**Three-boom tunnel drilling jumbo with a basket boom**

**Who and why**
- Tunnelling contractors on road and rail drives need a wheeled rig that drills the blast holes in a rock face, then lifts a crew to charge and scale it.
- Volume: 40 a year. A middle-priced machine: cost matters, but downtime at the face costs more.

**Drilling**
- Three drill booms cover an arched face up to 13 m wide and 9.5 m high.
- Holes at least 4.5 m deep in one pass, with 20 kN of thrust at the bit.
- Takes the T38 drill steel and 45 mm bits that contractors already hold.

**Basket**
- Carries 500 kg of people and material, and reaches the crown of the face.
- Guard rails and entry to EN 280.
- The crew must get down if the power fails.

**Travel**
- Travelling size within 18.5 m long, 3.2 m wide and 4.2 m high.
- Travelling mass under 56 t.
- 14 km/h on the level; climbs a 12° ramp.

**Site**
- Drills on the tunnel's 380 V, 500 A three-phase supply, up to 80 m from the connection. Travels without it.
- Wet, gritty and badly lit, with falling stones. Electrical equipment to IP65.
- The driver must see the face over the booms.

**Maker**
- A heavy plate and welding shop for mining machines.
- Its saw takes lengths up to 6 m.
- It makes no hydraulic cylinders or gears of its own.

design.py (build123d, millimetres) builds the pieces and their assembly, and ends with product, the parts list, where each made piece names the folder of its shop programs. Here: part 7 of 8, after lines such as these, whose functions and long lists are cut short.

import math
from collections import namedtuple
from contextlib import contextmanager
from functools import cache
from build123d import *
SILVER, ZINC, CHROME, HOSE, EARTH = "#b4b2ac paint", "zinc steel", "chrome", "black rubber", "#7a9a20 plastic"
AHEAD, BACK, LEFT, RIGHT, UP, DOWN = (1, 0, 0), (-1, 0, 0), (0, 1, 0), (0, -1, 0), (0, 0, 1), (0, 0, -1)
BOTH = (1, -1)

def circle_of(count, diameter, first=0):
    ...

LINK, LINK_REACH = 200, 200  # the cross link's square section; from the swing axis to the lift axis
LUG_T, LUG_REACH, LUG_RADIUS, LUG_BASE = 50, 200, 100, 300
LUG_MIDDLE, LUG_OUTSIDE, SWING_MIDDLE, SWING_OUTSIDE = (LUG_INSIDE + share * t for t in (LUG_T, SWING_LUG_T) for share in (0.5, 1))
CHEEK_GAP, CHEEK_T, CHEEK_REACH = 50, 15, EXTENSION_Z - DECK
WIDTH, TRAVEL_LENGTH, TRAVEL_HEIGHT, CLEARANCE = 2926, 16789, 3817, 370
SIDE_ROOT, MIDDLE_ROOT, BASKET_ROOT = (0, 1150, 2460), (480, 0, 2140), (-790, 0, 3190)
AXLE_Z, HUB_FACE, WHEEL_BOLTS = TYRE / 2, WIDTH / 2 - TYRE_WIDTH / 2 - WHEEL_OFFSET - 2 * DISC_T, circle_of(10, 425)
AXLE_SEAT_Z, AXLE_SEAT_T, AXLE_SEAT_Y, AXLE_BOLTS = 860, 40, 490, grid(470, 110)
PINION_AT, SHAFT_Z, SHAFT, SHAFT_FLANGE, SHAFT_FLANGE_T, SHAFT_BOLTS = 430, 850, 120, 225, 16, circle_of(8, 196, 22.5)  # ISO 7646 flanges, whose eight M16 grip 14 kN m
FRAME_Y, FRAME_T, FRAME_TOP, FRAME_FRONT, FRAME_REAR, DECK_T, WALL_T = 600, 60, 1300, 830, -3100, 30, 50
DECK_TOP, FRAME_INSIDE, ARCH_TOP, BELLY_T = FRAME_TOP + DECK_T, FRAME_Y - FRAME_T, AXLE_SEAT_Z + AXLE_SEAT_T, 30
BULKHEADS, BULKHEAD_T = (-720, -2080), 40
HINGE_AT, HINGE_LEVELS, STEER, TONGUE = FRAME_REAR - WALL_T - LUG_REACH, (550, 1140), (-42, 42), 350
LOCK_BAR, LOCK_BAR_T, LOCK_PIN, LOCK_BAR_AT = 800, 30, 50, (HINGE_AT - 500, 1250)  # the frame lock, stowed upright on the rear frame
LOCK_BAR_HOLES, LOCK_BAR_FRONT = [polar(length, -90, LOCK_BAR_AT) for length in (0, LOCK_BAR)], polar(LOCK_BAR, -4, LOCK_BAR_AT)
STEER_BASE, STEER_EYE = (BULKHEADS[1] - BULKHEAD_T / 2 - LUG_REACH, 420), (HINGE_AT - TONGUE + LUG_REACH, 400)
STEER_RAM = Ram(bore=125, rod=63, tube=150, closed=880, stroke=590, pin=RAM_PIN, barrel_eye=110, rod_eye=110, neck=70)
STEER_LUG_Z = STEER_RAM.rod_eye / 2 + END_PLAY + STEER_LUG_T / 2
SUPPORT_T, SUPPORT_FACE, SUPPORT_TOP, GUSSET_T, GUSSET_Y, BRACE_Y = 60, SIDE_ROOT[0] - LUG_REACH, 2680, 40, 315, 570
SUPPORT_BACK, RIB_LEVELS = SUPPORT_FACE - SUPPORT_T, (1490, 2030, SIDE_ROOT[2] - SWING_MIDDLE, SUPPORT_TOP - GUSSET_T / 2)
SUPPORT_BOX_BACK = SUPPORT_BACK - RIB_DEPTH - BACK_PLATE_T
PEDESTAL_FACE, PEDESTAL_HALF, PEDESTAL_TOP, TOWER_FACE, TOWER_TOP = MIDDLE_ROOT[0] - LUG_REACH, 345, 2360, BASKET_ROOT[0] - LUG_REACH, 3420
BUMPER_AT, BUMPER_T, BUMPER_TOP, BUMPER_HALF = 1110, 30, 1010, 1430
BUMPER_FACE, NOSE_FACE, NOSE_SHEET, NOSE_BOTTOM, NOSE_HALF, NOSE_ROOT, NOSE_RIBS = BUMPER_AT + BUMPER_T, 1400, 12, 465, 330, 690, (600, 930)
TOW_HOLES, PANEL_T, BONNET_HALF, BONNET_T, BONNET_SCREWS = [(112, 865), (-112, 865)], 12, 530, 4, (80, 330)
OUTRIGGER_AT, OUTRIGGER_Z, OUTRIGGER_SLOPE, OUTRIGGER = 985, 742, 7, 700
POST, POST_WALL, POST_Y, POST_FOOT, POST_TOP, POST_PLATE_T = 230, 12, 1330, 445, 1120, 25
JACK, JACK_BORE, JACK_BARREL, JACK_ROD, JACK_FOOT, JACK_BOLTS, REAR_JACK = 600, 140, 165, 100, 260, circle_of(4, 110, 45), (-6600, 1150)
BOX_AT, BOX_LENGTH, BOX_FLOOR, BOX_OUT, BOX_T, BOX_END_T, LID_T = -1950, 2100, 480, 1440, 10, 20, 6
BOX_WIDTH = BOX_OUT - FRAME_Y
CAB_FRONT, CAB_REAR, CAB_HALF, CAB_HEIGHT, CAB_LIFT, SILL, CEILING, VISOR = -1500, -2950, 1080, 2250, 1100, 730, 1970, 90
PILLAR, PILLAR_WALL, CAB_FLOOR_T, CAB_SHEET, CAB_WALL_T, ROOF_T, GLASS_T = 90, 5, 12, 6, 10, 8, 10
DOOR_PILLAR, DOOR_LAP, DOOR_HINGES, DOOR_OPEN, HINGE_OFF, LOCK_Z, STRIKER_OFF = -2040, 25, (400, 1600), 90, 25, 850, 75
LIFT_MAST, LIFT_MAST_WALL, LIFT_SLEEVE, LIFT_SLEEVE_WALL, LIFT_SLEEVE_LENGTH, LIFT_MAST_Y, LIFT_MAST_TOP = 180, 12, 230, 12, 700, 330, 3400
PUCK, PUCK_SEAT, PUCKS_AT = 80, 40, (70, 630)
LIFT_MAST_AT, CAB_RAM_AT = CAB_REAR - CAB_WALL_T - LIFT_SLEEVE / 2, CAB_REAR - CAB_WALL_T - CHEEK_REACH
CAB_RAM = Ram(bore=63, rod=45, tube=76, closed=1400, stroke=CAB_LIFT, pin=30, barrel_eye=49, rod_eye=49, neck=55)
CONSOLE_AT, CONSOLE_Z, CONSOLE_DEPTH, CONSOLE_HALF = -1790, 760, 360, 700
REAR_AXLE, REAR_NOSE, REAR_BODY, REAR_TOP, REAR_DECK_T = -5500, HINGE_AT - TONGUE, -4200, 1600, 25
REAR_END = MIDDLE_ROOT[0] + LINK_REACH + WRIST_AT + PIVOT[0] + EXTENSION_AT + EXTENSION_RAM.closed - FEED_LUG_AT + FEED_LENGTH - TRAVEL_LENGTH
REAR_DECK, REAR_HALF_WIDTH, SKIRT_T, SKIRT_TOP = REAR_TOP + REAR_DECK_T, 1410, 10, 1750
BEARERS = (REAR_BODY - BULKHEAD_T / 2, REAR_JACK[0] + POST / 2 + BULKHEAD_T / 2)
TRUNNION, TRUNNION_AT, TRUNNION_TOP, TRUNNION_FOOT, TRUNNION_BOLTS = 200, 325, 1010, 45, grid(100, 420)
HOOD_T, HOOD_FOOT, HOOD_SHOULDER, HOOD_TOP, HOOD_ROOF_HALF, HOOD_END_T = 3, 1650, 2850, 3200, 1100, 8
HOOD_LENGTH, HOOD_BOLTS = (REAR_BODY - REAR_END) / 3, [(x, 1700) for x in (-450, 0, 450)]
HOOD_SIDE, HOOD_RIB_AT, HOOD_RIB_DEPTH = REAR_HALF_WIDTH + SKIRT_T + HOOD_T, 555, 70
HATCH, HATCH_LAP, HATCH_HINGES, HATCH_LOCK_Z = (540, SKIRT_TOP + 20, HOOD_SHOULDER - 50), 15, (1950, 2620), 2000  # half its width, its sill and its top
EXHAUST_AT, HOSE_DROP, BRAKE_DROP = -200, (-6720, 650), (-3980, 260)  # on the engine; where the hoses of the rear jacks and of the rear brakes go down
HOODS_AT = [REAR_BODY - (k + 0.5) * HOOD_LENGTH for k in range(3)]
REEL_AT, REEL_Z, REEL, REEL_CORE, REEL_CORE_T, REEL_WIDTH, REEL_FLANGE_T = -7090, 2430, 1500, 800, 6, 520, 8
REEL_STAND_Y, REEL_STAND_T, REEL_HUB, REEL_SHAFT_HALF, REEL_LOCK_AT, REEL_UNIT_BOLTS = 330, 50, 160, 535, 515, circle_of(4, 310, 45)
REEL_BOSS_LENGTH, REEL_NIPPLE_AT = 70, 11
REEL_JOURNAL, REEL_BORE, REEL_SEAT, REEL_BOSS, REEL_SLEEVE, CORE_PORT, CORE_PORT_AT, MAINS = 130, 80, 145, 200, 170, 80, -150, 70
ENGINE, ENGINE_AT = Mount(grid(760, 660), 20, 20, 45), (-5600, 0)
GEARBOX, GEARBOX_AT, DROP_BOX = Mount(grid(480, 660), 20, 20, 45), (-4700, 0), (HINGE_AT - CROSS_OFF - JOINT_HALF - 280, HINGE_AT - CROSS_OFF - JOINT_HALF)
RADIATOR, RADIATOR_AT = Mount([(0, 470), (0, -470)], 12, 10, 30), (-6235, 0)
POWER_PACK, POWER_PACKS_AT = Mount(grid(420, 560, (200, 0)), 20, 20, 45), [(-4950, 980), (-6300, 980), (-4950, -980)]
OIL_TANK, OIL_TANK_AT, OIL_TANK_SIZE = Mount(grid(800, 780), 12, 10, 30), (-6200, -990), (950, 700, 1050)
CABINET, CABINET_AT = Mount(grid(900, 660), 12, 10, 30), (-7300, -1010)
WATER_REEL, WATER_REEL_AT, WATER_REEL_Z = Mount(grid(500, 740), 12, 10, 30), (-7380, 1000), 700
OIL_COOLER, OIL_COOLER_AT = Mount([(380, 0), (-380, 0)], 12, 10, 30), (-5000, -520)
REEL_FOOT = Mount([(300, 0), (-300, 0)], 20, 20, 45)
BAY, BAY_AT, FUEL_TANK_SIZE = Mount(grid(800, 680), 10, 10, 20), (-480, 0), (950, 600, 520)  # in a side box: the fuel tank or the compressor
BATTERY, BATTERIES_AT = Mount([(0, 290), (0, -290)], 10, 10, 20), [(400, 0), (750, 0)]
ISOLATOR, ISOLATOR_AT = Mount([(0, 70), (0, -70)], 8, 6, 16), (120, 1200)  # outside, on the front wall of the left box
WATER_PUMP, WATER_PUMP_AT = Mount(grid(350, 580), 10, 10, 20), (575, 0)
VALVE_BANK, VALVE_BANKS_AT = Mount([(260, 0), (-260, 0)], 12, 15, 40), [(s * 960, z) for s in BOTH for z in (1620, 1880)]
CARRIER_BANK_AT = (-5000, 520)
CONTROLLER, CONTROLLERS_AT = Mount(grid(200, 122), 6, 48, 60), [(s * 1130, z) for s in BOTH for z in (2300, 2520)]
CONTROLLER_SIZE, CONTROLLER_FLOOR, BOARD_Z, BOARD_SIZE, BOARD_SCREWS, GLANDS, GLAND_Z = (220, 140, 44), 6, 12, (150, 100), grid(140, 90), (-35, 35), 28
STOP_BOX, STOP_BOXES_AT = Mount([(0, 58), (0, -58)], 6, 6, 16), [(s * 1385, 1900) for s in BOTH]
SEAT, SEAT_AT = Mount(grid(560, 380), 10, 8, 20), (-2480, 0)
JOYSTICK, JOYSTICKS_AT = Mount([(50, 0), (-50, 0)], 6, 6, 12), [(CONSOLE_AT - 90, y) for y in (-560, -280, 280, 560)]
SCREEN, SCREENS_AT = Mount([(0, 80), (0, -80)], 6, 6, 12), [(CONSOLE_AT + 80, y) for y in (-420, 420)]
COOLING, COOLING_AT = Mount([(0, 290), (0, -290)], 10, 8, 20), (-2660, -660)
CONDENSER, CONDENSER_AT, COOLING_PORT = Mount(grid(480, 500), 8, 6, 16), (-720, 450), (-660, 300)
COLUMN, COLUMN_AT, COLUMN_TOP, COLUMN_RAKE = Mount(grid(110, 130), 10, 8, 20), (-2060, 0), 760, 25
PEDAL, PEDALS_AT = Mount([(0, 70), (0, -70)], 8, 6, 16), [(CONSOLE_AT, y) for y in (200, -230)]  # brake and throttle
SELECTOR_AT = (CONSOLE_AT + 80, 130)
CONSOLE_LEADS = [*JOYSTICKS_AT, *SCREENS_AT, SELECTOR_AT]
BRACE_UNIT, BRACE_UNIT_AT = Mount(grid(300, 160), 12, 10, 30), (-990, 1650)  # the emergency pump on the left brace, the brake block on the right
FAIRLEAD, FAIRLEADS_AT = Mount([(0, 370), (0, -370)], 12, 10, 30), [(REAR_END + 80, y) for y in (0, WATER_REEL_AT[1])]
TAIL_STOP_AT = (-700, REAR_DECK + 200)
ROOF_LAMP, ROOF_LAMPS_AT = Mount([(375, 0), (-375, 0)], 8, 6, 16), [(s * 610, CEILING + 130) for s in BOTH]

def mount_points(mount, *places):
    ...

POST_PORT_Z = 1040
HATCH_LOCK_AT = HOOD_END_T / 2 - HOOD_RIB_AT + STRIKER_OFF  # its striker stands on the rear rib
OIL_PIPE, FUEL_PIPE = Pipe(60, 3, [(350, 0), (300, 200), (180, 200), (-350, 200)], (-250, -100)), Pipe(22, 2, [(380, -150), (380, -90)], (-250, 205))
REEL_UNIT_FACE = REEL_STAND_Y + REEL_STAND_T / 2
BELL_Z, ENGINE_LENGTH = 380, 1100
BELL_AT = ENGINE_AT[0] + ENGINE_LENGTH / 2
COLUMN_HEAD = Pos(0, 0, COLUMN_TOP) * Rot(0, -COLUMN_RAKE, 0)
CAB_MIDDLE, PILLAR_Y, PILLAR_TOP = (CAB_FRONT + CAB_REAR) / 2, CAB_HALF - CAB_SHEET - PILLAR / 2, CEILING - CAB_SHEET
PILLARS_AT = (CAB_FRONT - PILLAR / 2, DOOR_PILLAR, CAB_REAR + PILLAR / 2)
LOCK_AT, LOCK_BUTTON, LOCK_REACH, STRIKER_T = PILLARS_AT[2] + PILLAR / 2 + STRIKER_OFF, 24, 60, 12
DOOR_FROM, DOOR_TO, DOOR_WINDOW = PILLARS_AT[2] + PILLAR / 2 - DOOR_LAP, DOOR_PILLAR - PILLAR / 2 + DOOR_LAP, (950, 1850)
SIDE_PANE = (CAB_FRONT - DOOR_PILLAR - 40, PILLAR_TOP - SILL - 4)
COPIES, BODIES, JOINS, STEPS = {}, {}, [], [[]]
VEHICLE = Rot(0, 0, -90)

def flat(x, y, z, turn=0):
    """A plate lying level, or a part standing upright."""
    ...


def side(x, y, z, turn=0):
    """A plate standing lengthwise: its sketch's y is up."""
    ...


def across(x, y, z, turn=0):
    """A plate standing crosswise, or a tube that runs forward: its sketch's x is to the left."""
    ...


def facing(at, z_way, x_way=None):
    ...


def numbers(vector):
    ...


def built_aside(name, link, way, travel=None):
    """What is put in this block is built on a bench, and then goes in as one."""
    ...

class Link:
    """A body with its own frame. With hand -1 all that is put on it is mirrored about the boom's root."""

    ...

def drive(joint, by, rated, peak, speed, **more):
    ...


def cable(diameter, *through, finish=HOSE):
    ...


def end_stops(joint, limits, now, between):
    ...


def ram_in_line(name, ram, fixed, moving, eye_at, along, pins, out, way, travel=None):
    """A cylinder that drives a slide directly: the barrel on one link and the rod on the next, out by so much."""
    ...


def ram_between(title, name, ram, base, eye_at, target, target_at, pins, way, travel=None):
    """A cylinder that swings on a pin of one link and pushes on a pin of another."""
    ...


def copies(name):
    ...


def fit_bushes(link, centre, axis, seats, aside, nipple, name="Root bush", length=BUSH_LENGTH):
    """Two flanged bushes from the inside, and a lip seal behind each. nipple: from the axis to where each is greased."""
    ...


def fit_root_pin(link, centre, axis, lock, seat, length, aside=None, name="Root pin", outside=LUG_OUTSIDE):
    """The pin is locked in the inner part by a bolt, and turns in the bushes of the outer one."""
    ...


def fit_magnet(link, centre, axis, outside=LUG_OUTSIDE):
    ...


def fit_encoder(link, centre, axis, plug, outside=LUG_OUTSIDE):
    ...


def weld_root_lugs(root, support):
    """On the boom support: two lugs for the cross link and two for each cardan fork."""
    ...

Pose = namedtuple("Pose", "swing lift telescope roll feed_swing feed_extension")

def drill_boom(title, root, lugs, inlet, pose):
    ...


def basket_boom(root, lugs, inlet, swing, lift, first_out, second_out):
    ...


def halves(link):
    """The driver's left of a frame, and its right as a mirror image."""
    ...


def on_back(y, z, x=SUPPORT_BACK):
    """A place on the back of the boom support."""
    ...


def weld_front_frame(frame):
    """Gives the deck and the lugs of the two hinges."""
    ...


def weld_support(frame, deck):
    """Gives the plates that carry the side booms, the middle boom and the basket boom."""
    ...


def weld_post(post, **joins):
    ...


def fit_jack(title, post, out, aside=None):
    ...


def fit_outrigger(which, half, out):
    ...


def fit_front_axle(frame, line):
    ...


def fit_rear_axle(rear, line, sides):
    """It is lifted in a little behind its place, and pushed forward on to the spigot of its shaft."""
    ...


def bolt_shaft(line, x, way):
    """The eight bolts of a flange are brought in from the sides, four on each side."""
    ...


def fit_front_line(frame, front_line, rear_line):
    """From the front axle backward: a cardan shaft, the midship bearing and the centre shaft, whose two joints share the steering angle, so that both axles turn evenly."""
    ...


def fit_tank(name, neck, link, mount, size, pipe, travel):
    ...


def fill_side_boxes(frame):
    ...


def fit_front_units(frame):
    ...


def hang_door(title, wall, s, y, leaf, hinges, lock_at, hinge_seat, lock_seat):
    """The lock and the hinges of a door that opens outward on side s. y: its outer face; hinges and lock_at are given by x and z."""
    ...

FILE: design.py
def fit_door(cab, s, pillar, lock_pillar):
    title = f"{'left' if s > 0 else 'right'} door"
    door, y = cab.moved(Location(), title), s * CAB_HALF
    with built_aside(title, cab, (0, s, 0)):
        leaf = door.put("Cab door", side(0, y - s * CAB_SHEET / 2, 0))
        door.put("Door handle", facing((DOOR_FROM + 55, y, LOCK_Z), (-s, 0, 0), UP), (0, s, 0), weld=[leaf])
        hang_door(title, cab, s, y, leaf, [(DOOR_PILLAR, z) for z in DOOR_HINGES], (LOCK_AT, LOCK_Z), pillar, lock_pillar)
        door.put("Door window", side((DOOR_FROM + DOOR_TO) / 2, y + s * GLASS_T / 2, sum(DOOR_WINDOW) / 2), (0, s, 0), glue=[leaf])


def fit_driving_controls(cab):
    """The wheel steers through the carrier's controller and valve bank."""
    foot = flat(*COLUMN_AT, CAB_FLOOR_T)
    wheel = cab.moved(foot * COLUMN_HEAD, "steering wheel")
    unit = [cab.place("Steering column", foot), wheel.place("Steering wheel", Location())]
    cab.step(unit, [(0, 0, 10), (-300, 0, 0), (0, 1400, 0)])
    cab.screws("Bolt", COLUMN.size, COLUMN.length, UP, [(x, y, CAB_FLOOR_T + COLUMN.foot) for x, y in mount_points(COLUMN, COLUMN_AT)], (-300, 0, 0))
    wheel.joint(wheel.body, "hinge", cab, UP, at=(0, 0, 50), holds_by=unit)
    for name, at in zip(("Brake pedal", "Throttle pedal"), PEDALS_AT):
        cab.mount(name, PEDAL, flat(*at, CAB_FLOOR_T), [(0, 0, 10), (-600, 0, 0)], aside=(-500, 0, 0))


def fit_cab(frame, lift):
    cab = frame.moved(Pos(0, 0, TRAVEL_HEIGHT - CAB_HEIGHT + lift), "cab")
    base = (CAB_RAM_AT, 0, DECK_TOP + CHEEK_REACH)
    top = (CAB_RAM_AT, 0, base[2] + CAB_RAM.closed - TRAVEL_HEIGHT + CAB_HEIGHT)
    ram = ram_in_line("Cab cylinder", CAB_RAM, frame, cab, base, UP, LEFT, lift, BACK, 200)
    frame.pin("Cheek pin", base, LEFT)
    with built_aside("cab", cab, UP, LIFT_MAST_TOP - DECK_TOP):
        with built_aside("cab weldment", cab, UP):
            floor = cab.put("Cab floor", flat(0, 0, CAB_FLOOR_T / 2))
            cab.put("Console", across(CONSOLE_AT, 0, 0), UP, weld=[floor])
            pillars = [[cab.put("Cab pillar", flat(x, s * PILLAR_Y, 0), weld=[floor]) for x in PILLARS_AT] for s in BOTH]
            fronts, middles, rears = (list(pair) for pair in zip(*pillars))
            rears += [cab.put("Cab pillar", flat(PILLARS_AT[2], y, 0), weld=[floor]) for y in (-LIFT_MAST_Y, 0, LIFT_MAST_Y)]  # the cab hangs on these
            back = cab.put("Cab back", across(CAB_REAR - CAB_WALL_T / 2, 0, 0), BACK, weld=rears + [floor])
            cab.put("Cab front", across(CAB_FRONT + CAB_SHEET / 2, 0, 0), weld=fronts + [floor])
            ceiling = cab.put("Cab ceiling", flat(0, 0, CEILING - CAB_SHEET / 2), weld=fronts + middles + rears + [back])
            beams = [cab.put("Roof beam", across(x - CAB_WALL_T / 2, 0, 0), UP, weld=[ceiling]) for x in (CAB_FRONT, CAB_REAR)]
            cab.put("Cab roof", across(0, 0, 0), UP, 300, weld=beams + [ceiling])
            sleeves = []
            for s, row in zip(BOTH, pillars):
                cab.put("Cab side", side(0, s * (CAB_HALF - CAB_SHEET / 2), 0), (0, s, 0), weld=row[:2])
                sleeves.append(cab.put("Lift sleeve", flat(LIFT_MAST_AT, s * LIFT_MAST_Y, 0), BACK, weld=[back]))
                cab.put("Cylinder cheek", side(CAB_RAM_AT, s * (CHEEK_GAP + CHEEK_T) / 2, top[2], 90), BACK, weld=[back])
        for s, sleeve in zip(BOTH, sleeves):
            for z, mouth in zip(PUCKS_AT, (DOWN, UP)):
                for way in map(Vector, (AHEAD, BACK, LEFT, RIGHT)):
                    at = Vector(LIFT_MAST_AT, s * LIFT_MAST_Y, z) - way * (LIFT_SLEEVE / 2 - LIFT_SLEEVE_WALL)
                    cab.put("Slide puck", facing(at, way), [way * (LIFT_SLEEVE_WALL + 8), Vector(mouth) * 150], press=[sleeve])
        fit_driving_controls(cab)
        cab.mount("Condenser", CONDENSER, on_back(*CONDENSER_AT, CAB_REAR - CAB_WALL_T))
        cab.mount("Air conditioner", COOLING, flat(*COOLING_AT, CAB_FLOOR_T), [(0, 0, 10), (0, -800, 0)], aside=(0, 0, 700))
        cab.mount("Seat", SEAT, flat(*SEAT_AT, CAB_FLOOR_T), [(0, 0, 10), (0, 1400, 0)])
        for name, mount, places in (("Drive selector", JOYSTICK, [SELECTOR_AT]), ("Joystick", JOYSTICK, JOYSTICKS_AT), ("Stop button", STOP_BOX._replace(length=12), [(CONSOLE_AT, 0)]), ("Touch screen", SCREEN, SCREENS_AT)):
            for at in places:
                cab.mount(name, mount, flat(*at, CONSOLE_Z))
        for y, z in ROOF_LAMPS_AT:
            cab.mount("Roof lamp", ROOF_LAMP, across(CAB_FRONT, y, z), travel=100)
        z = (SILL + PILLAR_TOP) / 2
        cab.put("Windscreen", across(CAB_FRONT + GLASS_T / 2, 0, z), glue=fronts)
        for s, row in zip(BOTH, pillars):
            cab.put("Side window", side(CAB_FRONT - 10 - SIDE_PANE[0] / 2, s * (CAB_HALF - CAB_SHEET + GLASS_T / 2), z), (0, s, 0), glue=row[:2])
            cab.put("Back window", across(CAB_REAR - CAB_WALL_T - GLASS_T / 2, s * 725, sum(DOOR_WINDOW) / 2), BACK, glue=[back])
            fit_door(cab, s, *row[1:])
    cab.pin("Cheek pin", top, LEFT)
    cab.joint("cab lift", "slide", frame, UP, (0, CAB_LIFT), lift, at=(LIFT_MAST_AT, 0, LIFT_SLEEVE_LENGTH / 2))
    end_stops("cab lift", (0, CAB_LIFT), lift, ram)
    drive("cab lift", ram, 45000, 70000, 60)
    return cab


# ================================================================ the rear frame
def weld_rear_frame(rear):
    members = [rear.put("Cross member", across(x, 0, 0), UP) for x in BEARERS[:1]]
    sides = [half.put("Rear frame side", side(0, FRAME_Y - FRAME_T / 2, 0), LEFT, weld=members) for half in halves(rear)]
    for x in (BEARERS[1], REAR_END + BULKHEAD_T / 2):
        rear.put("Cross member", across(x, 0, 0), UP, 500, weld=sides)
    for s in BOTH:
        x = REAR_AXLE + s * TRUNNION_AT
        member = rear.put("Cross member", across(x, 0, 0), UP, 600, weld=sides)
        rear.put("Trunnion seat", flat(x, 0, TRUNNION_TOP + AXLE_SEAT_T / 2), DOWN, weld=[member])
    front = rear.put("Rear frame front", across(REAR_NOSE - WALL_T / 2, 0, 0), weld=sides)
    for z in HINGE_LEVELS:
        rear.put("Hinge tongue", flat(HINGE_AT, 0, z, 180), AHEAD, weld=[front])
    bearers = []
    for half, plate_side in zip(halves(rear), sides):
        for s in BOTH:
            half.put("Steering lug", flat(*STEER_EYE, SHAFT_Z + s * STEER_LUG_Z, 180), AHEAD, weld=[front])
        bearers.append([half.put("Deck bearer", across(x, 0, 0), LEFT, weld=[plate_side]) for x in BEARERS])
        weld_post(half.moved(flat(*REAR_JACK, 0, 180)), weld=bearers[-1][1:])
    deck = rear.put("Rear deck", flat(0, 0, REAR_TOP + REAR_DECK_T / 2), weld=[*sides, front, *bearers[0], *bearers[1]])
    for half, pair in zip(halves(rear), bearers):
        half.put("Rear skirt", side(0, REAR_HALF_WIDTH + SKIRT_T / 2, 0), LEFT, weld=[deck, *pair])
    for name, x, way in (("Hood end", REAR_BODY - HOOD_END_T / 2 - 4, AHEAD), ("Tail plate", REAR_END + HOOD_END_T / 2 + 4, BACK)):
        rear.put(name, across(x, 0, 0), way, weld=[deck])
    return sides


def fit_reel(rear):
    stands = rear.moved(side(REEL_AT, 0, REEL_Z))
    reel = stands.moved(Location(), "cable reel")
    with built_aside("cable reel", rear, UP, 1600):
        with built_aside("reel drum", reel, UP):
            core = reel.put("Reel core", Location())
            for out in (UP, DOWN):
                flange = reel.put("Reel flange", facing(Vector(out) * (REEL_WIDTH + REEL_FLANGE_T) / 2, out, AHEAD), weld=[core])
                reel.put("Reel stub", facing((0, 0, 0), out, AHEAD), weld=[flange])
        STEPS[-1].append({"put": [reel.place("Trailing cable", Location())], "in_place": "wound"})
        for s, names in zip(BOTH, (("Slip ring case", "Slip ring rotor"), ("Reel motor case", "Reel motor sleeve"))):
            out = (0, 0, s)
            with built_aside(f"reel stand {'right' if s > 0 else 'left'}", stands, out, 300):
                stand = stands.put("Reel stand", flat(0, 0, s * REEL_STAND_Y))
                rear.put("Reel foot", flat(REEL_AT, -s * REEL_STAND_Y, REAR_DECK + REEL_FOOT.foot / 2), DOWN, weld=[stand])
                face = s * (REEL_UNIT_FACE - REEL_BOSS_LENGTH)
                seat = stands.put("Reel boss", facing((0, 0, face), out, BACK), weld=[stand], travel=REEL_BOSS_LENGTH + 5)
                stands.put("Reel bush", facing((0, 0, face), (0, 0, -s)), press=[seat], travel=REEL_BOSS_LENGTH)
                stands.grease((-REEL_BOSS / 2, 0, face + s * REEL_NIPPLE_AT), BACK)
            place = facing((0, 0, s * REEL_UNIT_FACE), out, AHEAD)
            unit = [stands.place(names[0], place * Rot(0, 0, 90 - 90 * s)), reel.place(names[1], place)]  # the ports of both cases look down
            stands.step(unit, out, 250)
            stands.screws("Bolt", 12, 40, out, [(x, y, s * (REEL_UNIT_FACE + 15)) for x, y in REEL_UNIT_BOLTS])
            reel.screws("Bolt", 20, 45, AHEAD, [(REEL_SLEEVE / 2, 0, s * REEL_LOCK_AT)])
    cable(MAINS, reel.via((0, REEL_CORE / 2, CORE_PORT_AT), RIGHT), reel.via((0, REEL_CORE / 2 - 50, CORE_PORT_AT), RIGHT), reel.via((0, 0, REEL_WIDTH / 2 - 50), UP), reel.via((0, 0, REEL_SHAFT_HALF + 1), UP))
    rear.screws("Bolt", REEL_FOOT.size, REEL_FOOT.length, UP, [(x, y, REAR_DECK + REEL_FOOT.foot) for x, y in mount_points(REEL_FOOT, *((REEL_AT, s * REEL_STAND_Y) for s in BOTH))])
    reel.joint("cable reel", "hinge", rear, UP)
    drive("cable reel", unit, 2000, 2500, 120)


def fit_hood(title, name, hood):
    """A shell on two ribs, with a door on each side."""
    with built_aside(f"{title} hood", hood, UP, 1600):
        shell = hood.put(name, Location())
        ribs = [hood.put("Hood rib", across(s * HOOD_RIB_AT, 0, 0), (s, 0, 0), 80, weld=[shell]) for s in BOTH]
        for s, which in zip(BOTH, ("left", "right")):
            door, y = hood.moved(Location(), f"{title} {which} hood door"), s * (HOOD_SIDE + CAB_SHEET)
            leaf = door.put("Hood door", side(0, y - s * CAB_SHEET / 2, 0), (0, s, 0))
            hang_door(door.body, hood, s, y, leaf, [(HATCH[0] + HATCH_LAP + 20, z) for z in HATCH_HINGES], (HATCH_LOCK_AT, HATCH_LOCK_Z), shell, ribs[1])
    for s in BOTH:
        hood.screws("Bolt", 8, 12, (0, s, 0), [(x, s * HOOD_SIDE, z) for x, z in HOOD_BOLTS])


def fill_rear_frame(rear, line, sides):
    for half, which in zip(halves(rear), ("left", "right")):
        fit_jack(f"{which} rear jack", half.moved(flat(*REAR_JACK, 0, 180)), CLEARANCE, (400, 0, 0))
    power = [rear.place("Transmission", flat(*GEARBOX_AT, REAR_DECK)), line.place("Transmission output", Location()), rear.place("Diesel engine", flat(*ENGINE_AT, REAR_DECK))]
    rear.step(power, UP, 1500)
    rear.screws("Bolt", ENGINE.size, ENGINE.length, UP, [(x, y, REAR_DECK + ENGINE.foot) for x, y in mount_points(ENGINE, ENGINE_AT) + mount_points(GEARBOX, GEARBOX_AT)])
    line.put("Rear prop shaft", Location(), [(-10, 0, 0), (0, 0, -600)])
    bolt_shaft(line, DROP_BOX[0], BACK)
    axle = fit_rear_axle(rear, line, sides)
    bolt_shaft(line, REAR_AXLE + PINION_AT, AHEAD)
    line.joint(line.body, "hinge", rear, AHEAD, at=(sum(DROP_BOX) / 2, 0, 0))
    drive(line.body, power, 5000, 7000, 7440)  # 4900 N m climb 15 degrees; 7440 degrees a second are 16 km/h
    for name, mount, places in (("Radiator", RADIATOR, [RADIATOR_AT]), ("Oil cooler", OIL_COOLER, [OIL_COOLER_AT]), ("Valve bank", VALVE_BANK, [CARRIER_BANK_AT]),
                                ("Power pack", POWER_PACK, POWER_PACKS_AT), ("Switch cabinet", CABINET, [CABINET_AT]), ("Fairlead", FAIRLEAD, FAIRLEADS_AT), ("Water reel", WATER_REEL, [WATER_REEL_AT])):
        for at in places:
            rear.mount(name, mount, flat(*at, REAR_DECK), travel=1500)
    fit_tank("Oil tank", "Tank filler", rear.moved(flat(*OIL_TANK_AT, REAR_DECK)), OIL_TANK, OIL_TANK_SIZE, OIL_PIPE, 1500)
    fit_reel(rear)
    rear.mount("Stop button", STOP_BOX, on_back(*TAIL_STOP_AT, REAR_END + 4))
    for title, name, x in zip(("front", "middle", "rear"), ("Engine hood", "Engine hood", "Reel hood"), HOODS_AT):
        fit_hood(title, name, rear.moved(flat(x, 0, 0)))
    bar = rear.put("Frame lock bar", side(LOCK_BAR_AT[0], FRAME_Y + LOCK_BAR_T / 2, LOCK_BAR_AT[1], -90), LEFT)
    for x, z in LOCK_BAR_HOLES:
        rear.put("Lock pin", facing((x, FRAME_Y + LOCK_BAR_T, z), LEFT, UP), travel=120, snap=[sides[0], bar])
    return axle


def fit_articulation(frame, rear, line, lugs):
    """The rear frame is built complete, pushed into the lugs and pinned. Gives its axle."""
    for z, pair in zip(HINGE_LEVELS, lugs):
        fit_bushes(frame, (HINGE_AT, 0, z), UP, pair, BACK, (-LUG_RADIUS, 0, 0))
    rams = []
    for s, which in zip(BOTH, ("left", "right")):
        base = (STEER_BASE[0], s * STEER_BASE[1], SHAFT_Z)
        rams.append(ram_between(f"{which} steering cylinder", "Steering cylinder", STEER_RAM, frame, base, rear, (STEER_EYE[0], s * STEER_EYE[1], SHAFT_Z), UP, BACK, 1000))
        frame.pin("Steering pin", base, UP)
    with built_aside("rear frame", rear, BACK, 700):
        with built_aside("rear weldment", rear, UP):
            sides = weld_rear_frame(rear)
        axle = fill_rear_frame(rear, line, sides)
    bolt_shaft(line, DROP_BOX[1], AHEAD)
    for z, way in zip(HINGE_LEVELS, (DOWN, UP)):
        fit_root_pin(rear, (HINGE_AT, 0, z), way, LEFT, LINK / 2, 90)
    fit_magnet(rear, (HINGE_AT, 0, HINGE_LEVELS[1]), UP)
    fit_encoder(frame, (HINGE_AT, 0, HINGE_LEVELS[1]), UP, BACK)
    for s in BOTH:
        rear.pin("Steering pin", (STEER_EYE[0], s * STEER_EYE[1], SHAFT_Z), UP)
    rear.joint("steering", "hinge", frame, UP, STEER, at=(HINGE_AT, 0, SHAFT_Z))
    drive("steering", rams[0], 90000, 135000, 12)  # both cylinders, relieved at 160 bar
    return axle


def carrier(roots, outriggers, cab_lift):
    """roots: the links that the four booms stand on. Gives the lugs of each."""
    frame = Link("front frame", VEHICLE)
    rear = frame.moved(Location(), "rear frame")
    with built_aside("front weldment", frame, UP):
        deck, hinge_lugs = weld_front_frame(frame)
        main, pedestal, tower = weld_support(frame, deck)
        lugs = [weld_root_lugs(root, plate_behind) for root, plate_behind in zip(roots, (main, pedestal, main, tower))]
    for half, which, out in zip(halves(frame), ("left", "right"), outriggers):
        fit_outrigger(which, half, out)
    front_line, rear_line = (frame.moved(Pos(0, 0, SHAFT_Z), name) for name in ("front drive line", "travel drive"))
    fit_front_axle(frame, front_line)
    fit_front_line(frame, front_line, rear_line)
    rear_axle = fit_articulation(frame, rear, rear_line, hinge_lugs)
    fill_side_boxes(frame)
    fit_front_units(frame)
    cab = fit_cab(frame, cab_lift)
    lay_carrier_lines(frame, rear, cab)
    lay_brake_lines(frame, rear, cab, rear_axle)
    return lugs


# ================================================================ hoses and cables of the carrier
PORT_FACE = SUPPORT_BACK - 130


def side_inlet(root):
    """From the upper valve bank on its own side to a side boom."""
    bank_y, bank_z = (VALVE_BANKS_AT[1][k] - SIDE_ROOT[k + 1] for k in range(2))

    def inlet(y, z):
        port = min(max(y, bank_y - 200), bank_y + 200)
        return [root.via((PORT_FACE, port, bank_z), BACK), root.via((SUPPORT_BOX_BACK, port, bank_z), BACK), root.via((SUPPORT_BOX_BACK - (z - bank_z) / 2, (port + y) / 2, (z + bank_z) / 2), UP),
                root.via((SUPPORT_BOX_BACK, y, z), AHEAD)]
    return inlet


def through_brace(frame, s, k):
    """From a lower valve bank inward, through the window of the brace."""
    y, z = VALVE_BANKS_AT[0]
    return [frame.via((PORT_FACE, s * (y - 60 + 70 * k), z), BACK), frame.via((PORT_FACE - 190 - 20 * k, s * (BRACE_Y + 40), z + 70 * k), (0, -s, 0.1)), frame.via((PORT_FACE - 190 - 20 * k, s * (BRACE_Y - 40), z + 70 * k + 10), (0, -s, 0.2))]


def middle_inlet(frame):
    def inlet(y, z):
        z += MIDDLE_ROOT[2]
        if abs(y) > GUSSET_Y:  # the bundles climb through the window on a slant
            k = 2 if y < -450 else 1
            way = through_brace(frame, -1, k)[:1] + [frame.via((PORT_FACE - 230, -BRACE_Y, 1630 + 80 * k), (0, 1, 0.6)), frame.via((PORT_FACE - 230, y, z - 230), UP)]
        else:
            way = through_brace(frame, -1, 0) + [frame.via((PORT_FACE - 190, -GUSSET_Y + 40, z - 130), LEFT)]
        return way + [frame.via((SUPPORT_BACK - 40, y, z), AHEAD), frame.via((PEDESTAL_FACE - SUPPORT_T - 20, y, z), AHEAD)]
    return inlet


def basket_inlet(frame):
    def inlet(y, z):
        z, back = z + BASKET_ROOT[2], TOWER_FACE - SUPPORT_T
        return through_brace(frame, 1, 1) + [frame.via((PORT_FACE - 230, GUSSET_Y - 40, 1760), RIGHT), frame.via((back, y / 2, 1900), (-1, 0, 0.4)), frame.via((back - 230, y, 2300), UP),
                                             frame.via((back - 230, y, z - 220), UP), frame.via((back - 10, y, z), AHEAD)]
    return inlet


def over_hinge(frame, rear, s, y, z):
    """From the machine room forward over the articulation, in a slack bow, and between the masts under the cab."""
    return [rear.via((REAR_BODY - 10, s * (300 + abs(y) / 2), z + 620), (1, 0, -0.3)), rear.via((REAR_NOSE - 50, 1.3 * y, z + 490), (1, 0, -0.3)), rear.via((HINGE_AT - 30, y, z + 230), (1, 0, -1.1)),
            frame.via((LIFT_MAST_AT - 50, y, z + 20), (1, 0, -0.2)), frame.via((CAB_REAR + 150, y, z), AHEAD)]


def to_support(frame, s, z):
    """On along the deck, and out past the foot of a brace."""
    return [frame.via((CAB_FRONT - 300, s * 600, z), (1, s * 0.7, 0)), frame.via((CAB_FRONT + 250, s * 800, z + 40), (1, 0, 0.2))]


def backward(points):
    return [[body, at, numbers(-Vector(way))] for body, at, way in reversed(points)]


def into_frame(frame, rear, s, lane, x):
    """Over the articulation, and down through the window in the deck."""
    z = DECK_TOP + x - BOX_AT - 260
    return [*over_hinge(frame, rear, s, lane, z), frame.via((x - 250, 0.6 * lane, z + 40), AHEAD), frame.via((x - 40, 0.75 * lane, DECK_TOP), DOWN)]


def into_box(frame, s, x, z=1150):
    return [frame.via((x, s * (FRAME_INSIDE - 40), z), (0, s, 0)), frame.via((x, s * (FRAME_Y + 40), z), (0, s, 0))]


def bank_port(frame, bank, along, way=AHEAD):
    y, z = VALVE_BANKS_AT[bank]
    return frame.via((PORT_FACE, y + math.copysign(along, y), z + 20), way)


def link_banks(frame, size, along, reach):
    """One line on to all four valve banks: up on each side, and across through the windows of the braces."""
    for lower in (0, 2):
        cable(size, bank_port(frame, lower, along, BACK), bank_port(frame, lower + 1, along))
    cable(size, bank_port(frame, 2, along, BACK), *(frame.via((PORT_FACE - reach, y, 1560), LEFT) for y in (-BRACE_Y - 40, BRACE_Y + 40)), bank_port(frame, 0, along))

def lay_oil_lines(frame, rear):
    deck, high = REAR_DECK, REAR_DECK + 1250
    pipes = [(OIL_TANK_AT[0] + x, OIL_TANK_AT[1] + y, deck + OIL_TANK.foot + OIL_TANK_SIZE[2] + 50) for x, y in OIL_PIPE.places]
    # suction and pressure, one power pack a drill boom; the basket has its oil from the left boom's bank
    for k, ((x, y), pipe, bank) in enumerate(zip(POWER_PACKS_AT, (pipes[1], pipes[2], pipes[0]), (1, 2, 3))):
        s, to, lane, z = math.copysign(1, y), math.copysign(1, VALVE_BANKS_AT[bank][0]), 110 + 45 * k, DECK_TOP + 40 + 45 * k
        # the two to the left cross behind the radiator, 400 from the lagged exhaust
        crossing = [rear.via((RADIATOR_AT[0] - 65 - 75 * k, side_y, high + 150), LEFT) for side_y in (-300, 300)]
        forward = [rear.via((RADIATOR_AT[0] + 400, 800, high + 60), (1, 0, -0.2))] if x > RADIATOR_AT[0] else []
        way = [*crossing, *forward] if s > 0 else [rear.via((pipe[0] + 150, y, high + 60), AHEAD)]
        cable(60, rear.via(pipe, UP), *way, rear.via((x - 380, y - 100 * (s > 0), deck + 950), DOWN), rear.via((x - 380, y, deck + 415), DOWN))
        cable(42, rear.via((x - 380, y - s * 115, deck + 300), (0, -s, 0)), rear.via((x - 150, s * 640, deck + 760), (0.6, 0, 1)), rear.via((REAR_BODY - 500, s * 450, deck + 650), (1, 0, -0.4)), *over_hinge(frame, rear, s, to * lane, z),
              *to_support(frame, to, z), frame.via((PORT_FACE - 250, to * 1100, VALVE_BANKS_AT[bank][1] + 20), AHEAD), bank_port(frame, bank, 140))
    cable(32, bank_port(frame, 1, 200, BACK), bank_port(frame, 0, 200))
    # back from all banks through the cooler and filter
    z = DECK_TOP + 50
    link_banks(frame, 42, 40, 130)
    cable(50, *backward([*over_hinge(frame, rear, -1, -110, z), *to_support(frame, -1, z), bank_port(frame, 2, 40)]), rear.via((OIL_COOLER_AT[0] + 560, -440, deck + 200), (-1, -0.4, -0.3)), rear.via((OIL_COOLER_AT[0] + 340, OIL_COOLER_AT[1], deck + 100), BACK))
    cable(50, rear.via((OIL_COOLER_AT[0] - 220, OIL_COOLER_AT[1], deck + 530), UP), rear.via((OIL_TANK_AT[0] + 300, -580, high - 100), (-1, 0, 0.3)), rear.via((pipes[3][0] + 150, pipes[3][1] + 60, high), BACK), rear.via(pipes[3], DOWN))
    # the diesel's pump and the carrier's bank
    (x, y), pump = CARRIER_BANK_AT, (BELL_AT + 100, 0, deck + BELL_Z + 260)
    cable(36, rear.via(pipes[0], UP), rear.via((BELL_AT - 300, -420, high - 100), (1, 0.6, -0.3)), rear.via(pump, DOWN))
    cable(28, rear.via(pump, UP), rear.via((x + 100, y - 120, deck + 600), DOWN), rear.via((x + 100, y, deck + 130), DOWN))
    cable(28, rear.via((x + 200, y, deck + 130), UP), rear.via((GEARBOX_AT[0], 0, deck + 780), RIGHT), rear.via((OIL_COOLER_AT[0] + 300, OIL_COOLER_AT[1], deck + 195), DOWN))
    forward, back = ([rear.via((x + s * 150, y, deck + 130), UP), rear.via((x + s * 500, y - 40, deck + 480), (s, 0, 0))] for s in BOTH)
    # without mains, the diesel feeds the banks of all four booms, through a check valve at each
    z = DECK_TOP + 130
    cable(32, *forward, *over_hinge(frame, rear, 1, 150, z), *to_support(frame, 1, z), bank_port(frame, 0, 90))
    link_banks(frame, 32, 90, 180)
    # without the diesel too, the emergency pump feeds the basket's bank
    unit_x, unit_y, unit_z = BRACE_UNIT_AT[0] - 75, BRACE_Y + GUSSET_T / 2, BRACE_UNIT_AT[1]
    z = DECK_TOP + 90
    cable(24, rear.via(pipes[0], UP), rear.via((BELL_AT - 300, -520, high - 100), (1, 0.3, -0.4)), *over_hinge(frame, rear, -1, 130, z), to_support(frame, 1, z)[0], frame.via((unit_x - 200, unit_y + 80, unit_z - 190), (1, 0, 0.2)),
          frame.via((unit_x, unit_y + 70, unit_z - 60), UP))
    cable(16, frame.via((unit_x, unit_y + 130, unit_z), LEFT), frame.via((unit_x + 200, unit_y + 260, unit_z), AHEAD), bank_port(frame, 0, -180))
    cable(20, *forward, *over_hinge(frame, rear, 1, 60, DECK_TOP + 60)[:3], frame.via((CAB_RAM_AT - CAB_RAM.tube / 2, 0, DECK_TOP + 220), AHEAD))
    for s in BOTH:
        cable(24, *forward, *into_frame(frame, rear, 1, s * 170, BOX_AT + 340)[:-2], frame.via((STEER_BASE[0], s * STEER_BASE[1], DECK_TOP + 40), (1, 0, -1)), frame.via((STEER_BASE[0] - 30, s * STEER_BASE[1], 1150), (-0.3, 0, -1)),
              frame.via((STEER_BASE[0] - 180, s * STEER_BASE[1], SHAFT_Z + STEER_RAM.tube / 2), DOWN))
        over = [rear.via((RADIATOR_AT[0] + 300, 480, deck + 950), (-0.5, -0.2, 1)), rear.via((RADIATOR_AT[0], 0, deck + 1160), RIGHT), rear.via((RADIATOR_AT[0] - 150, -520, deck + 1000), (-0.5, -0.3, -1)), rear.via((HOSE_DROP[0] - 10, -560, deck + 450), DOWN)]
        cable(20, *back, *over * (s < 0), rear.via((HOSE_DROP[0], s * HOSE_DROP[1], deck + 150), DOWN), rear.via((HOSE_DROP[0], s * HOSE_DROP[1], REAR_TOP - 100), DOWN),
              rear.via((REAR_JACK[0], s * (REAR_JACK[1] - POST / 2 - 60), POST_PORT_Z), (0, s, 0)), rear.via((REAR_JACK[0], s * (REAR_JACK[1] - JACK_BARREL / 2), POST_PORT_Z), (0, s, 0)))
        cable(36, *forward, *into_frame(frame, rear, 1, s * 75, BOX_AT + 360), frame.via((BULKHEADS[0], s * 60, SHAFT_Z + 90), AHEAD), frame.via((0, s * 60, 1120), AHEAD), frame.via((FRAME_FRONT + BUMPER_T, s * 22, 1120), AHEAD),
              frame.via((OUTRIGGER_AT, s * 300, 930), (0, s, -0.4)), frame.via((OUTRIGGER_AT, s * (BONNET_HALF - 20), 872), (0, s, 0)), frame.via((BUMPER_AT, s * 850, 930), (1, s, 0)), frame.via((BUMPER_FACE + 16, s * 900, 900), (0, s, -0.6)))
    cable(20, *back, rear.via((REEL_AT + 300, 500, REEL_Z - 450), BACK), rear.via((REEL_AT, REEL_UNIT_FACE + 80, REEL_Z - 280), UP))
    cable(20, *back, rear.via((REEL_AT + 300, 560, deck + 200), BACK), rear.via((WATER_REEL_AT[0] + 40, 600, deck + 400), (-0.4, 0, 1)), rear.via((WATER_REEL_AT[0], 610, deck + WATER_REEL_Z - 60), UP))


def lay_flushing_lines(frame, rear):
    """Water and air go to the valve banks, and on in the bundles to the drills. The water cools the oil on its way."""
    deck, box_y = REAR_DECK, FRAME_Y + BOX_WIDTH / 2
    pump, air = (BOX_AT - WATER_PUMP_AT[0], -box_y, BOX_FLOOR + 70), (BOX_AT - BAY_AT[0] - 300, -box_y - 130, BOX_FLOOR + 305)
    cable(60, rear.via((WATER_REEL_AT[0], WATER_REEL_AT[1] - 435, deck + WATER_REEL_Z - 60), DOWN), rear.via((REEL_AT + 100, 580, deck + 330), AHEAD), rear.via((REEL_AT + 600, 500, deck + 1180), (0.5, -0.3, 1)), rear.via((RADIATOR_AT[0], 0, deck + 1200), (0.4, -1, 0)),
          rear.via((OIL_COOLER_AT[0] - 700, OIL_COOLER_AT[1], deck + 400), (1, 0, -0.7)), rear.via((OIL_COOLER_AT[0] - 340, OIL_COOLER_AT[1], deck + 100), AHEAD))
    cable(60, rear.via((OIL_COOLER_AT[0] + 150, OIL_COOLER_AT[1], deck + 195), UP), *into_frame(frame, rear, -1, -90, BOX_AT + 290)[:-2],
          frame.via((BOX_AT - 110, -54, DECK_TOP + 70), AHEAD), frame.via((BOX_AT + 200, -120, DECK_TOP), (1, -0.5, -1)), *into_box(frame, -1, BOX_AT + 300, 1100),
          frame.via((BOX_AT, 250 - box_y, 1080), BACK), frame.via((pump[0] + 350, 250 - box_y, BOX_FLOOR + 200), (-1, 0, -0.5)), frame.via((pump[0], 220 - box_y, pump[2]), RIGHT))
    for size, start, rise, x, along, reach in ((50, (pump[0], -box_y - 220, pump[2]), (pump[0] + 350, -box_y - 200, 900), BOX_AT + 255, -60, 230), (24, air, (air[0], air[1] + 100, 1100), BOX_AT + 350, -140, 290)):
        cable(size, frame.via(start, (0, -1, 0.7)), frame.via(rise, (0.3, 0.6, 1)), *backward(into_box(frame, -1, x, 1170)), frame.via((x, -210, DECK_TOP), UP), *to_support(frame, -1, DECK_TOP + 140)[1:], bank_port(frame, 2, along))
        link_banks(frame, size, along, reach)


def lay_brake_lines(frame, rear, cab, rear_axle):
    """The diesel's pump charges the accumulators."""
    (x, z), y = BRACE_UNIT_AT, -BRACE_Y - GUSSET_T / 2 - 70
    (bank_x, bank_y), low = CARRIER_BANK_AT, DECK_TOP + 70

    def into_block(dx):
        return [frame.via((x + dx - 220, y - 10, z - 200), (1, 0, 0.2)), frame.via((x + dx, y, z - 60), UP)]

    def from_pedal(dx):
        return [cab.via((PEDALS_AT[0][0] + dx, PEDALS_AT[0][1], out), DOWN) for out in (CAB_FLOOR_T, -40)]
    cable(20, rear.via((bank_x + 150, bank_y, REAR_DECK + 130), UP), rear.via((bank_x + 500, bank_y - 40, REAR_DECK + 480), AHEAD), *over_hinge(frame, rear, 1, -150, low), to_support(frame, -1, low)[0], *into_block(-80))
    cable(8, rear.via((CABINET_AT[0] + 520, CABINET_AT[1] + 200, REAR_DECK + 1050), AHEAD), rear.via((CABINET_AT[0] + 920, -560, REAR_DECK + 1250), AHEAD), rear.via((REAR_BODY - 800, -410, REAR_DECK + 890), (1, 0, -0.5)),
          *over_hinge(frame, rear, -1, -130, low), to_support(frame, -1, low)[0], *into_block(80))
    cable(16, *from_pedal(0), frame.via((CONSOLE_AT + 60, -100, low + 40), (0.2, -1, 0)), frame.via((CAB_FRONT - 100, -640, low + 20), (1, -0.5, 0)), *into_block(0))
    cable(16, *from_pedal(18), frame.via((BOX_AT + 250, 150, DECK_TOP), DOWN), frame.via((BULKHEADS[0] - 200, 100, SHAFT_Z + 40), AHEAD), frame.via((BULKHEADS[0] + 30, 100, SHAFT_Z + 40), AHEAD),
          frame.via((-400, 300, AXLE_Z + 80), (1, 0.2, -0.2)), frame.via((-130, 320, AXLE_Z), AHEAD))
    cable(16, *from_pedal(-18), frame.via((CONSOLE_AT - 300, 180, low), BACK), *backward(over_hinge(frame, rear, 1, 170, low)[1:]), rear.via((*BRAKE_DROP, REAR_DECK + 60), DOWN), rear.via((*BRAKE_DROP, REAR_TOP - 100), DOWN),
          rear.via((REAR_BODY - 30, 320, SHAFT_Z + 80), BACK), rear.via((REAR_AXLE + 600, 340, SHAFT_Z), (-1, 0, -0.2)), rear_axle.via((-130, -340, 0), AHEAD))


def lay_carrier_lines(frame, rear, cab):
    deck, cabinet = REAR_DECK, (CABINET_AT[0] + 520, CABINET_AT[1] + 290)
    high, box_y = deck + 1250, FRAME_Y + BOX_WIDTH / 2
    lay_oil_lines(frame, rear)
    lay_flushing_lines(frame, rear)
    # fuel, out and back
    for k, (x, y) in enumerate(FUEL_PIPE.places):
        cable(16, rear.via((BELL_AT - 250 - 60 * k, 250, deck + 400), LEFT), rear.via((GEARBOX_AT[0], 330, deck + 560), AHEAD), *into_frame(frame, rear, 1, 230, BOX_AT + 320 + 20 * k), *into_box(frame, 1, BOX_AT + 260 + 20 * k),
              frame.via((BOX_AT + BAY_AT[0] + x, box_y + y, BOX_FLOOR + BAY.foot + FUEL_TANK_SIZE[2] + 50), DOWN))
    # 380 V from the slip ring, each cable with its earth core; the cabinet's earth bar is bonded to both frames
    cable(70, rear.via((REEL_AT, -REEL_UNIT_FACE - 80, REEL_Z - 280), DOWN), rear.via((REEL_AT, -540, REEL_Z - 480), (0, -1, -0.4)), rear.via((REEL_AT, cabinet[1], REEL_Z - 500), RIGHT))
    cable(18, rear.via((cabinet[0] - 60, cabinet[1], deck + 120), LEFT), rear.via((cabinet[0] - 60, cabinet[1] + 120, deck), DOWN), finish=EARTH)
    cable(18, rear.via((REAR_NOSE - 120, 0, deck), UP), rear.via((HINGE_AT, 0, deck + 40), (1, 0, -0.5)), frame.via((LIFT_MAST_AT - 70, 150, DECK_TOP), DOWN), finish=EARTH)
    for k, (x, y) in enumerate(POWER_PACKS_AT):
        s = math.copysign(1, y)
        cable(36, rear.via((cabinet[0] - 100 - 60 * k, cabinet[1], deck + 1000), LEFT), rear.via((cabinet[0] + 150, cabinet[1] + 200, deck + 1120), (1, 0.5, 1)), rear.via((cabinet[0] + 500, cabinet[1] + 180, high + 40 * k), AHEAD),
              *([rear.via((RADIATOR_AT[0] + 100 - 50 * k, 0, high + 80), LEFT)] if s > 0 else []), rear.via((x + 150, s * 800, high - 200), (0.4, s * 0.5, -1)), rear.via((x + 200, y, deck + 650), DOWN))
    # the batteries, in series, with their switch, the starter and the charger
    poles = [(BOX_AT + x + dx, box_y + 215, BOX_FLOOR + 233) for x, _ in BATTERIES_AT for dx in (-55, 55)]
    switch = [(BOX_AT + BOX_LENGTH / 2, box_y + ISOLATOR_AT[0] + dy, ISOLATOR_AT[1]) for dy in (-15, 15)]
    before_switch = frame.via((switch[0][0] - 150, *switch[0][1:]), AHEAD)
    for start, end in (poles[1:3], (poles[3], (poles[3][0] + 170, poles[3][1], BOX_FLOOR))):
        cable(16, frame.via(start, UP), frame.via(end, DOWN))
    cable(16, frame.via(poles[0], UP), frame.via((switch[1][0] - 150, *switch[1][1:]), AHEAD), frame.via(switch[1], AHEAD))
    cable(20, rear.via((BELL_AT - 200, -250, deck + 350), RIGHT), rear.via((GEARBOX_AT[0], -330, deck + 560), AHEAD), *into_frame(frame, rear, -1, 180, BOX_AT + 330), *into_box(frame, 1, BOX_AT + 330), before_switch, frame.via(switch[0], AHEAD))
    cable(16, frame.via((switch[0][0] + 50, switch[0][1] - 30, switch[0][2]), RIGHT), frame.via((switch[0][0] + 50, 850, DECK_TOP + 50), UP), frame.via((BRACE_UNIT_AT[0] + 120, BRACE_Y + GUSSET_T / 2 + 68, BRACE_UNIT_AT[1] - 58), UP))
    for s, size, end, way, x in ((-1, 24, (BOX_AT - WATER_PUMP_AT[0] + 150, -box_y, 1100), BACK, BOX_AT + 285), (-1, 24, (BOX_AT - BAY_AT[0], 150 - box_y, BOX_FLOOR + 520), DOWN, BOX_AT + 315), (1, 20, switch[0], AHEAD, BOX_AT + 300)):
        cable(size, rear.via((cabinet[0], cabinet[1] - 30, deck + 1050), AHEAD), rear.via((cabinet[0] + 400, -520, high - 40), AHEAD), rear.via((REAR_BODY - 800, -470, deck + 850), (1, 0, -0.5)),
              *into_frame(frame, rear, -1, s * 200, x), *into_box(frame, s, x, 1200), *[before_switch] * (s > 0), frame.via(end, way))
    cable(12, rear.via((cabinet[0] - 300, cabinet[1], deck + 1000), LEFT), rear.via((REEL_AT, -600, deck + 1150), AHEAD), rear.via((RADIATOR_AT[0] - 150, -480, high), (1, 0.5, 0)), rear.via((RADIATOR_AT[0], 0, high), LEFT), rear.via((CARRIER_BANK_AT[0] - 500, 500, deck + 700), (1, 0, -1)), rear.via((CARRIER_BANK_AT[0] - 200, CARRIER_BANK_AT[1], deck + 130), DOWN))
    # 24 V, the CAN bus and both channels of the stop circuit
    for s in BOTH:
        z, x = DECK_TOP + 20, SUPPORT_BOX_BACK - GLAND_Z
        gland = CONTROLLER_SIZE[1] / 2 + 22
        for k, ((y, height), (bank_y, bank_z)) in enumerate(zip(CONTROLLERS_AT[:2], VALVE_BANKS_AT)):
            cable(12, rear.via((cabinet[0], cabinet[1] - 60, deck + 1050), AHEAD), rear.via((cabinet[0] + 400, -540, high - 20), AHEAD), rear.via((REAR_BODY - 800, -440, deck + 870), (1, 0, -0.5)), *over_hinge(frame, rear, -1, s * (80 + 15 * k), z),
                  *to_support(frame, s, z), frame.via((x - 250, s * 1230, 1900), (0.1, 0, 1)), frame.via((x - 90, s * y + GLANDS[1], height - gland - 36), AHEAD), frame.via((x, s * y + GLANDS[1], height - gland), UP))
            cable(12, frame.via((x, s * y + GLANDS[0], height - gland), DOWN), frame.via((x - 80, s * y + GLANDS[0], height - gland - 36), BACK), frame.via((x - 150, s * (y - 60), bank_z + 200), DOWN), frame.via((PORT_FACE, s * (y - 60), bank_z + 40), AHEAD))
        y, height = STOP_BOXES_AT[0]
        plugs = [[frame.via((x - 60, s * at_y + GLANDS[k], at_z - gland - 40), AHEAD), frame.via((x, s * at_y + GLANDS[k], at_z - gland), UP)] for k, (at_y, at_z) in zip((1, 0), CONTROLLERS_AT)]
        cable(8, frame.via((SUPPORT_BACK - 30, s * y, height + 42), UP), frame.via((SUPPORT_BOX_BACK + 40, s * y, height + 230), BACK), frame.via((x - 110, s * (y - 90), height + 260), (0, -s, 0)), *plugs[0])
        top = SWING_OUTSIDE + 23
        cable(8, frame.via((SIDE_ROOT[0] - 68, s * SIDE_ROOT[1], SIDE_ROOT[2] + top), BACK), frame.via((SUPPORT_FACE + 10, s * SIDE_ROOT[1], SUPPORT_TOP + 30), (-1, 0, 0.3)), frame.via((SUPPORT_BOX_BACK, s * 1270, SUPPORT_TOP + 30), BACK),
              frame.via((x - 110, s * 1270, 2500), DOWN), *plugs[1])
        if s > 0:
            lead = [frame.via((BASKET_ROOT[0] - 68, 0, BASKET_ROOT[2] + top), BACK), frame.via((BASKET_ROOT[0] - 130, 100, BASKET_ROOT[2] + top), LEFT), frame.via((BASKET_ROOT[0] - 130, 420, BASKET_ROOT[2]), (0, 0.5, -1))]
        else:
            lead = [frame.via((MIDDLE_ROOT[0] - 68, 0, MIDDLE_ROOT[2] + top), BACK), frame.via((PEDESTAL_FACE + 10, 0, PEDESTAL_TOP + 40), (-1, 0, 0.3)), frame.via((SUPPORT_BACK, -100, 2460), (-1, -0.3, 0.2)),
                    frame.via((SUPPORT_BOX_BACK, -400, 2650), (-0.3, -1, 0.8))]
        cable(8, *lead, frame.via((x - 140, s * BRACE_Y, SUPPORT_TOP + 60), (0, s, -0.2)), frame.via((x - 140, s * 950, 2400), DOWN), *plugs[0])
    from_cabinet = [rear.via((cabinet[0], cabinet[1] - 90, deck + 1050), AHEAD), rear.via((cabinet[0] + 400, -560, high), AHEAD), rear.via((REAR_BODY - 800, -410, deck + 890), (1, 0, -0.5))]
    cable(24, *from_cabinet, *over_hinge(frame, rear, -1, 80, DECK_TOP + 20), frame.via((CAB_MIDDLE, 300, DECK_TOP + 60), (1, 0, 0.3)), cab.via((CONSOLE_AT, 0, -100), UP), cab.via((CONSOLE_AT, 0, CONSOLE_Z), UP))
    cable(8, *from_cabinet, *over_hinge(frame, rear, -1, 40, DECK_TOP + 20)[:2], rear.via((HINGE_AT - 200, 0, DECK_TOP + 130), (0.3, 0, -1)), frame.via((HINGE_AT - 68, 0, HINGE_LEVELS[1] + LUG_OUTSIDE + 23), AHEAD))
    cable(12, *from_cabinet[:2], rear.via((ENGINE_AT[0] + 100, -450, deck + 700), (0.6, 0, -1)), rear.via((ENGINE_AT[0] + 250, -250, deck + 420), LEFT))
    cable(12, *from_cabinet, rear.via((GEARBOX_AT[0] + 100, -230, deck + 560), LEFT))
    cable(8, rear.via((REAR_END + 4, *TAIL_STOP_AT), AHEAD), rear.via((REAR_END + 80, TAIL_STOP_AT[0] + 30, TAIL_STOP_AT[1]), (1, 0.3, 0)), rear.via((REAR_END + 220, cabinet[1], TAIL_STOP_AT[1]), RIGHT))
    terminals = cab.via((CONSOLE_AT, 0, CONSOLE_Z), DOWN)
    for x, y in CONSOLE_LEADS:
        cable(8, terminals, cab.via((x, y / 2, CONSOLE_Z - 130), (0, y, 0)), cab.via((x, y, CONSOLE_Z), UP))
    cable(14, terminals, cab.via((CONSOLE_AT - 60, -40, 200), DOWN), cab.via((CONSOLE_AT - 350, -500, 25), (-1, -0.5, 0)), cab.via((COOLING_AT[0] + 160, COOLING_AT[1], 60), BACK))
    for dy, dz in circle_of(3, 26):  # refrigerant, out and back, and the compressor's 24 V
        cable(16, *(cab.via((x, COOLING_PORT[0] + dy, COOLING_PORT[1] + dz), BACK) for x in (COOLING_AT[0] - 160, CAB_REAR - CAB_WALL_T)))
    cable(8, terminals, cab.via((CONSOLE_AT - 60, 0, CONSOLE_Z - 160), BACK), cab.via((COLUMN_AT[0] + 35, 0, CONSOLE_Z - 160), BACK))
    cable(8, terminals, cab.via((CONSOLE_AT - 20, -80, 200), DOWN), cab.via((CONSOLE_AT - 35, PEDALS_AT[1][1] + 50, CAB_FLOOR_T + 35), RIGHT))
    cable(10, *(cab.via((CAB_FRONT + 45, s * (ROOF_LAMPS_AT[0][0] - 355), CEILING + 100), RIGHT) for s in BOTH))
    cable(10, terminals, cab.via((CONSOLE_AT + 100, 30, CONSOLE_Z - 90), AHEAD), cab.via((CAB_FRONT - 60, 700, SILL), LEFT), cab.via((CAB_FRONT - 110, PILLAR_Y - 60, SILL + 200), UP), cab.via((CAB_FRONT - 110, PILLAR_Y - 60, PILLAR_TOP - 200), UP),
          cab.via((CAB_FRONT - 150, 200, PILLAR_TOP - 60), RIGHT), cab.via((CAB_FRONT - 150, 0, CEILING), UP), cab.via((CAB_FRONT - 20, 0, CEILING + 130), AHEAD), cab.via((CAB_FRONT + 40, 100, CEILING + 130), LEFT), cab.via((CAB_FRONT + 45, ROOF_LAMPS_AT[0][0] - 355, CEILING + 130), LEFT))
    cable(16, *from_cabinet, *into_frame(frame, rear, -1, 0, BOX_AT + 300), frame.via((BULKHEADS[0], 0, SHAFT_Z + 95), AHEAD), frame.via((0, 0, 1120), AHEAD), frame.via((FRAME_FRONT, 0, 1120), AHEAD), frame.via((BUMPER_AT, 0, 900), AHEAD), frame.via((NOSE_FACE - NOSE_SHEET, 0, 715), AHEAD))


# ================================================================ the rig as it stands
POSES = {"boom 1": Pose(18.5, 43.5, 2450, 0, 3, 840), "boom 2": Pose(13, 47.2, 2400, 2, -1.5, 1120), "boom 3": Pose(20, 42.8, 2450, -2, -4, 1130)}  # from the driver's right
BASKET_POSE, OUTRIGGERS_OUT, CAB_UP = (-10.2, 37.2, 2540, 2610), (440, 680), 1025
BASKET_LOAD, FEED_FORCE = 4900, 20000


def build():
    x, y, z = SIDE_ROOT
    frame = Link("front frame", VEHICLE)
    roots = [Link(frame.body, VEHICLE * Pos(*at), hand=hand) for at, hand in (((x, -y, z), -1), (MIDDLE_ROOT, 1), (SIDE_ROOT, 1), (BASKET_ROOT, 1))]
    lugs = carrier(roots, OUTRIGGERS_OUT, CAB_UP)
    basket_boom(roots[3], lugs[3], basket_inlet(frame), *BASKET_POSE)
    for k, inlet in ((1, middle_inlet(frame)), (0, side_inlet(roots[0])), (2, side_inlet(roots[2]))):
        drill_boom(f"boom {k + 1}", roots[k], lugs[k], inlet, POSES[f"boom {k + 1}"])


def drill_booms_to(**axes):
    return {f"{title} {axis.replace('_', ' ').replace('roll', 'roll-over')}": round(to[k] - getattr(pose, axis, 0), 1) for k, (title, pose) in enumerate(POSES.items()) for axis, to in axes.items()}


def parallel_feeds(swing, lift, roll):
    """The wrist angles that keep each feed parallel to the tunnel."""
    aims = [(Rot(r, 0, 0).inverse() * Rot(0, up, 0) * Rot(0, 0, -out) * Pos(AHEAD)).position for out, up, r in zip(swing, lift, roll)]
    return {"swing": swing, "lift": lift, "roll": roll, "feed_swing": [math.degrees(math.atan2(-aim.Z, aim.X)) for aim in aims], "feed_tilt": [math.degrees(math.asin(-aim.Y)) for aim in aims]}


def basket_to(swing, lift, first_out, second_out):
    moves = [round(to - now, 1) for to, now in zip((swing, lift, first_out, second_out), BASKET_POSE)]
    return {"basket swing": moves[0], "basket lift": moves[1], "basket levelling": moves[1], "basket first stage": moves[2], "basket second stage": moves[3]}


if __name__ == "__main__":
    build()
    assembly = Compound(children=[
        *copies("Frame belly"),  # Frame belly
        *copies("Frame bulkhead"),  # Frame bulkhead
        *copies("Steering lug"),  # Steering lug
        *copies("Frame side"),  # Frame side
        *copies("Axle seat"),  # Axle seat
        *copies("Hinge wall"),  # Hinge wall
        *copies("Frame deck"),  # Frame deck
        *copies("Root lug"),  # Root lug
        *copies("Fender"),  # Fender
        *copies("Fender lip"),  # Fender lip
        *copies("Lift mast"),  # Lift mast
        *copies("Cylinder cheek"),  # Cylinder cheek
        *copies("Side box"),  # Side box
        *copies("Box partition"),  # Box partition
        *copies("Switch wall"),  # Switch wall
        *copies("Box end"),  # Box end
        *copies("Bumper back"),  # Bumper back
        *copies("Outrigger housing"),  # Outrigger housing
        *copies("Housing doubler"),  # Housing doubler
        *copies("Bonnet cheek"),  # Bonnet cheek
        *copies("Bumper face"),  # Bumper face
        *copies("Nose rib"),  # Nose rib
        *copies("Nose"),  # Nose
        *copies("Lamp panel"),  # Lamp panel
        *copies("Lamp guard"),  # Lamp guard
        *copies("Support plate"),  # Support plate
        *copies("Support brace"),  # Support brace
        *copies("Support rib"),  # Support rib
        *copies("Support web"),  # Support web
        *copies("Support back plate"),  # Support back plate
        *copies("Pedestal gusset"),  # Pedestal gusset
        *copies("Support wing"),  # Support wing
        *copies("Tower gusset"),  # Tower gusset
        *copies("Pedestal plate"),  # Pedestal plate
        *copies("Tower plate"),  # Tower plate
        *copies("Tower stay"),  # Tower stay
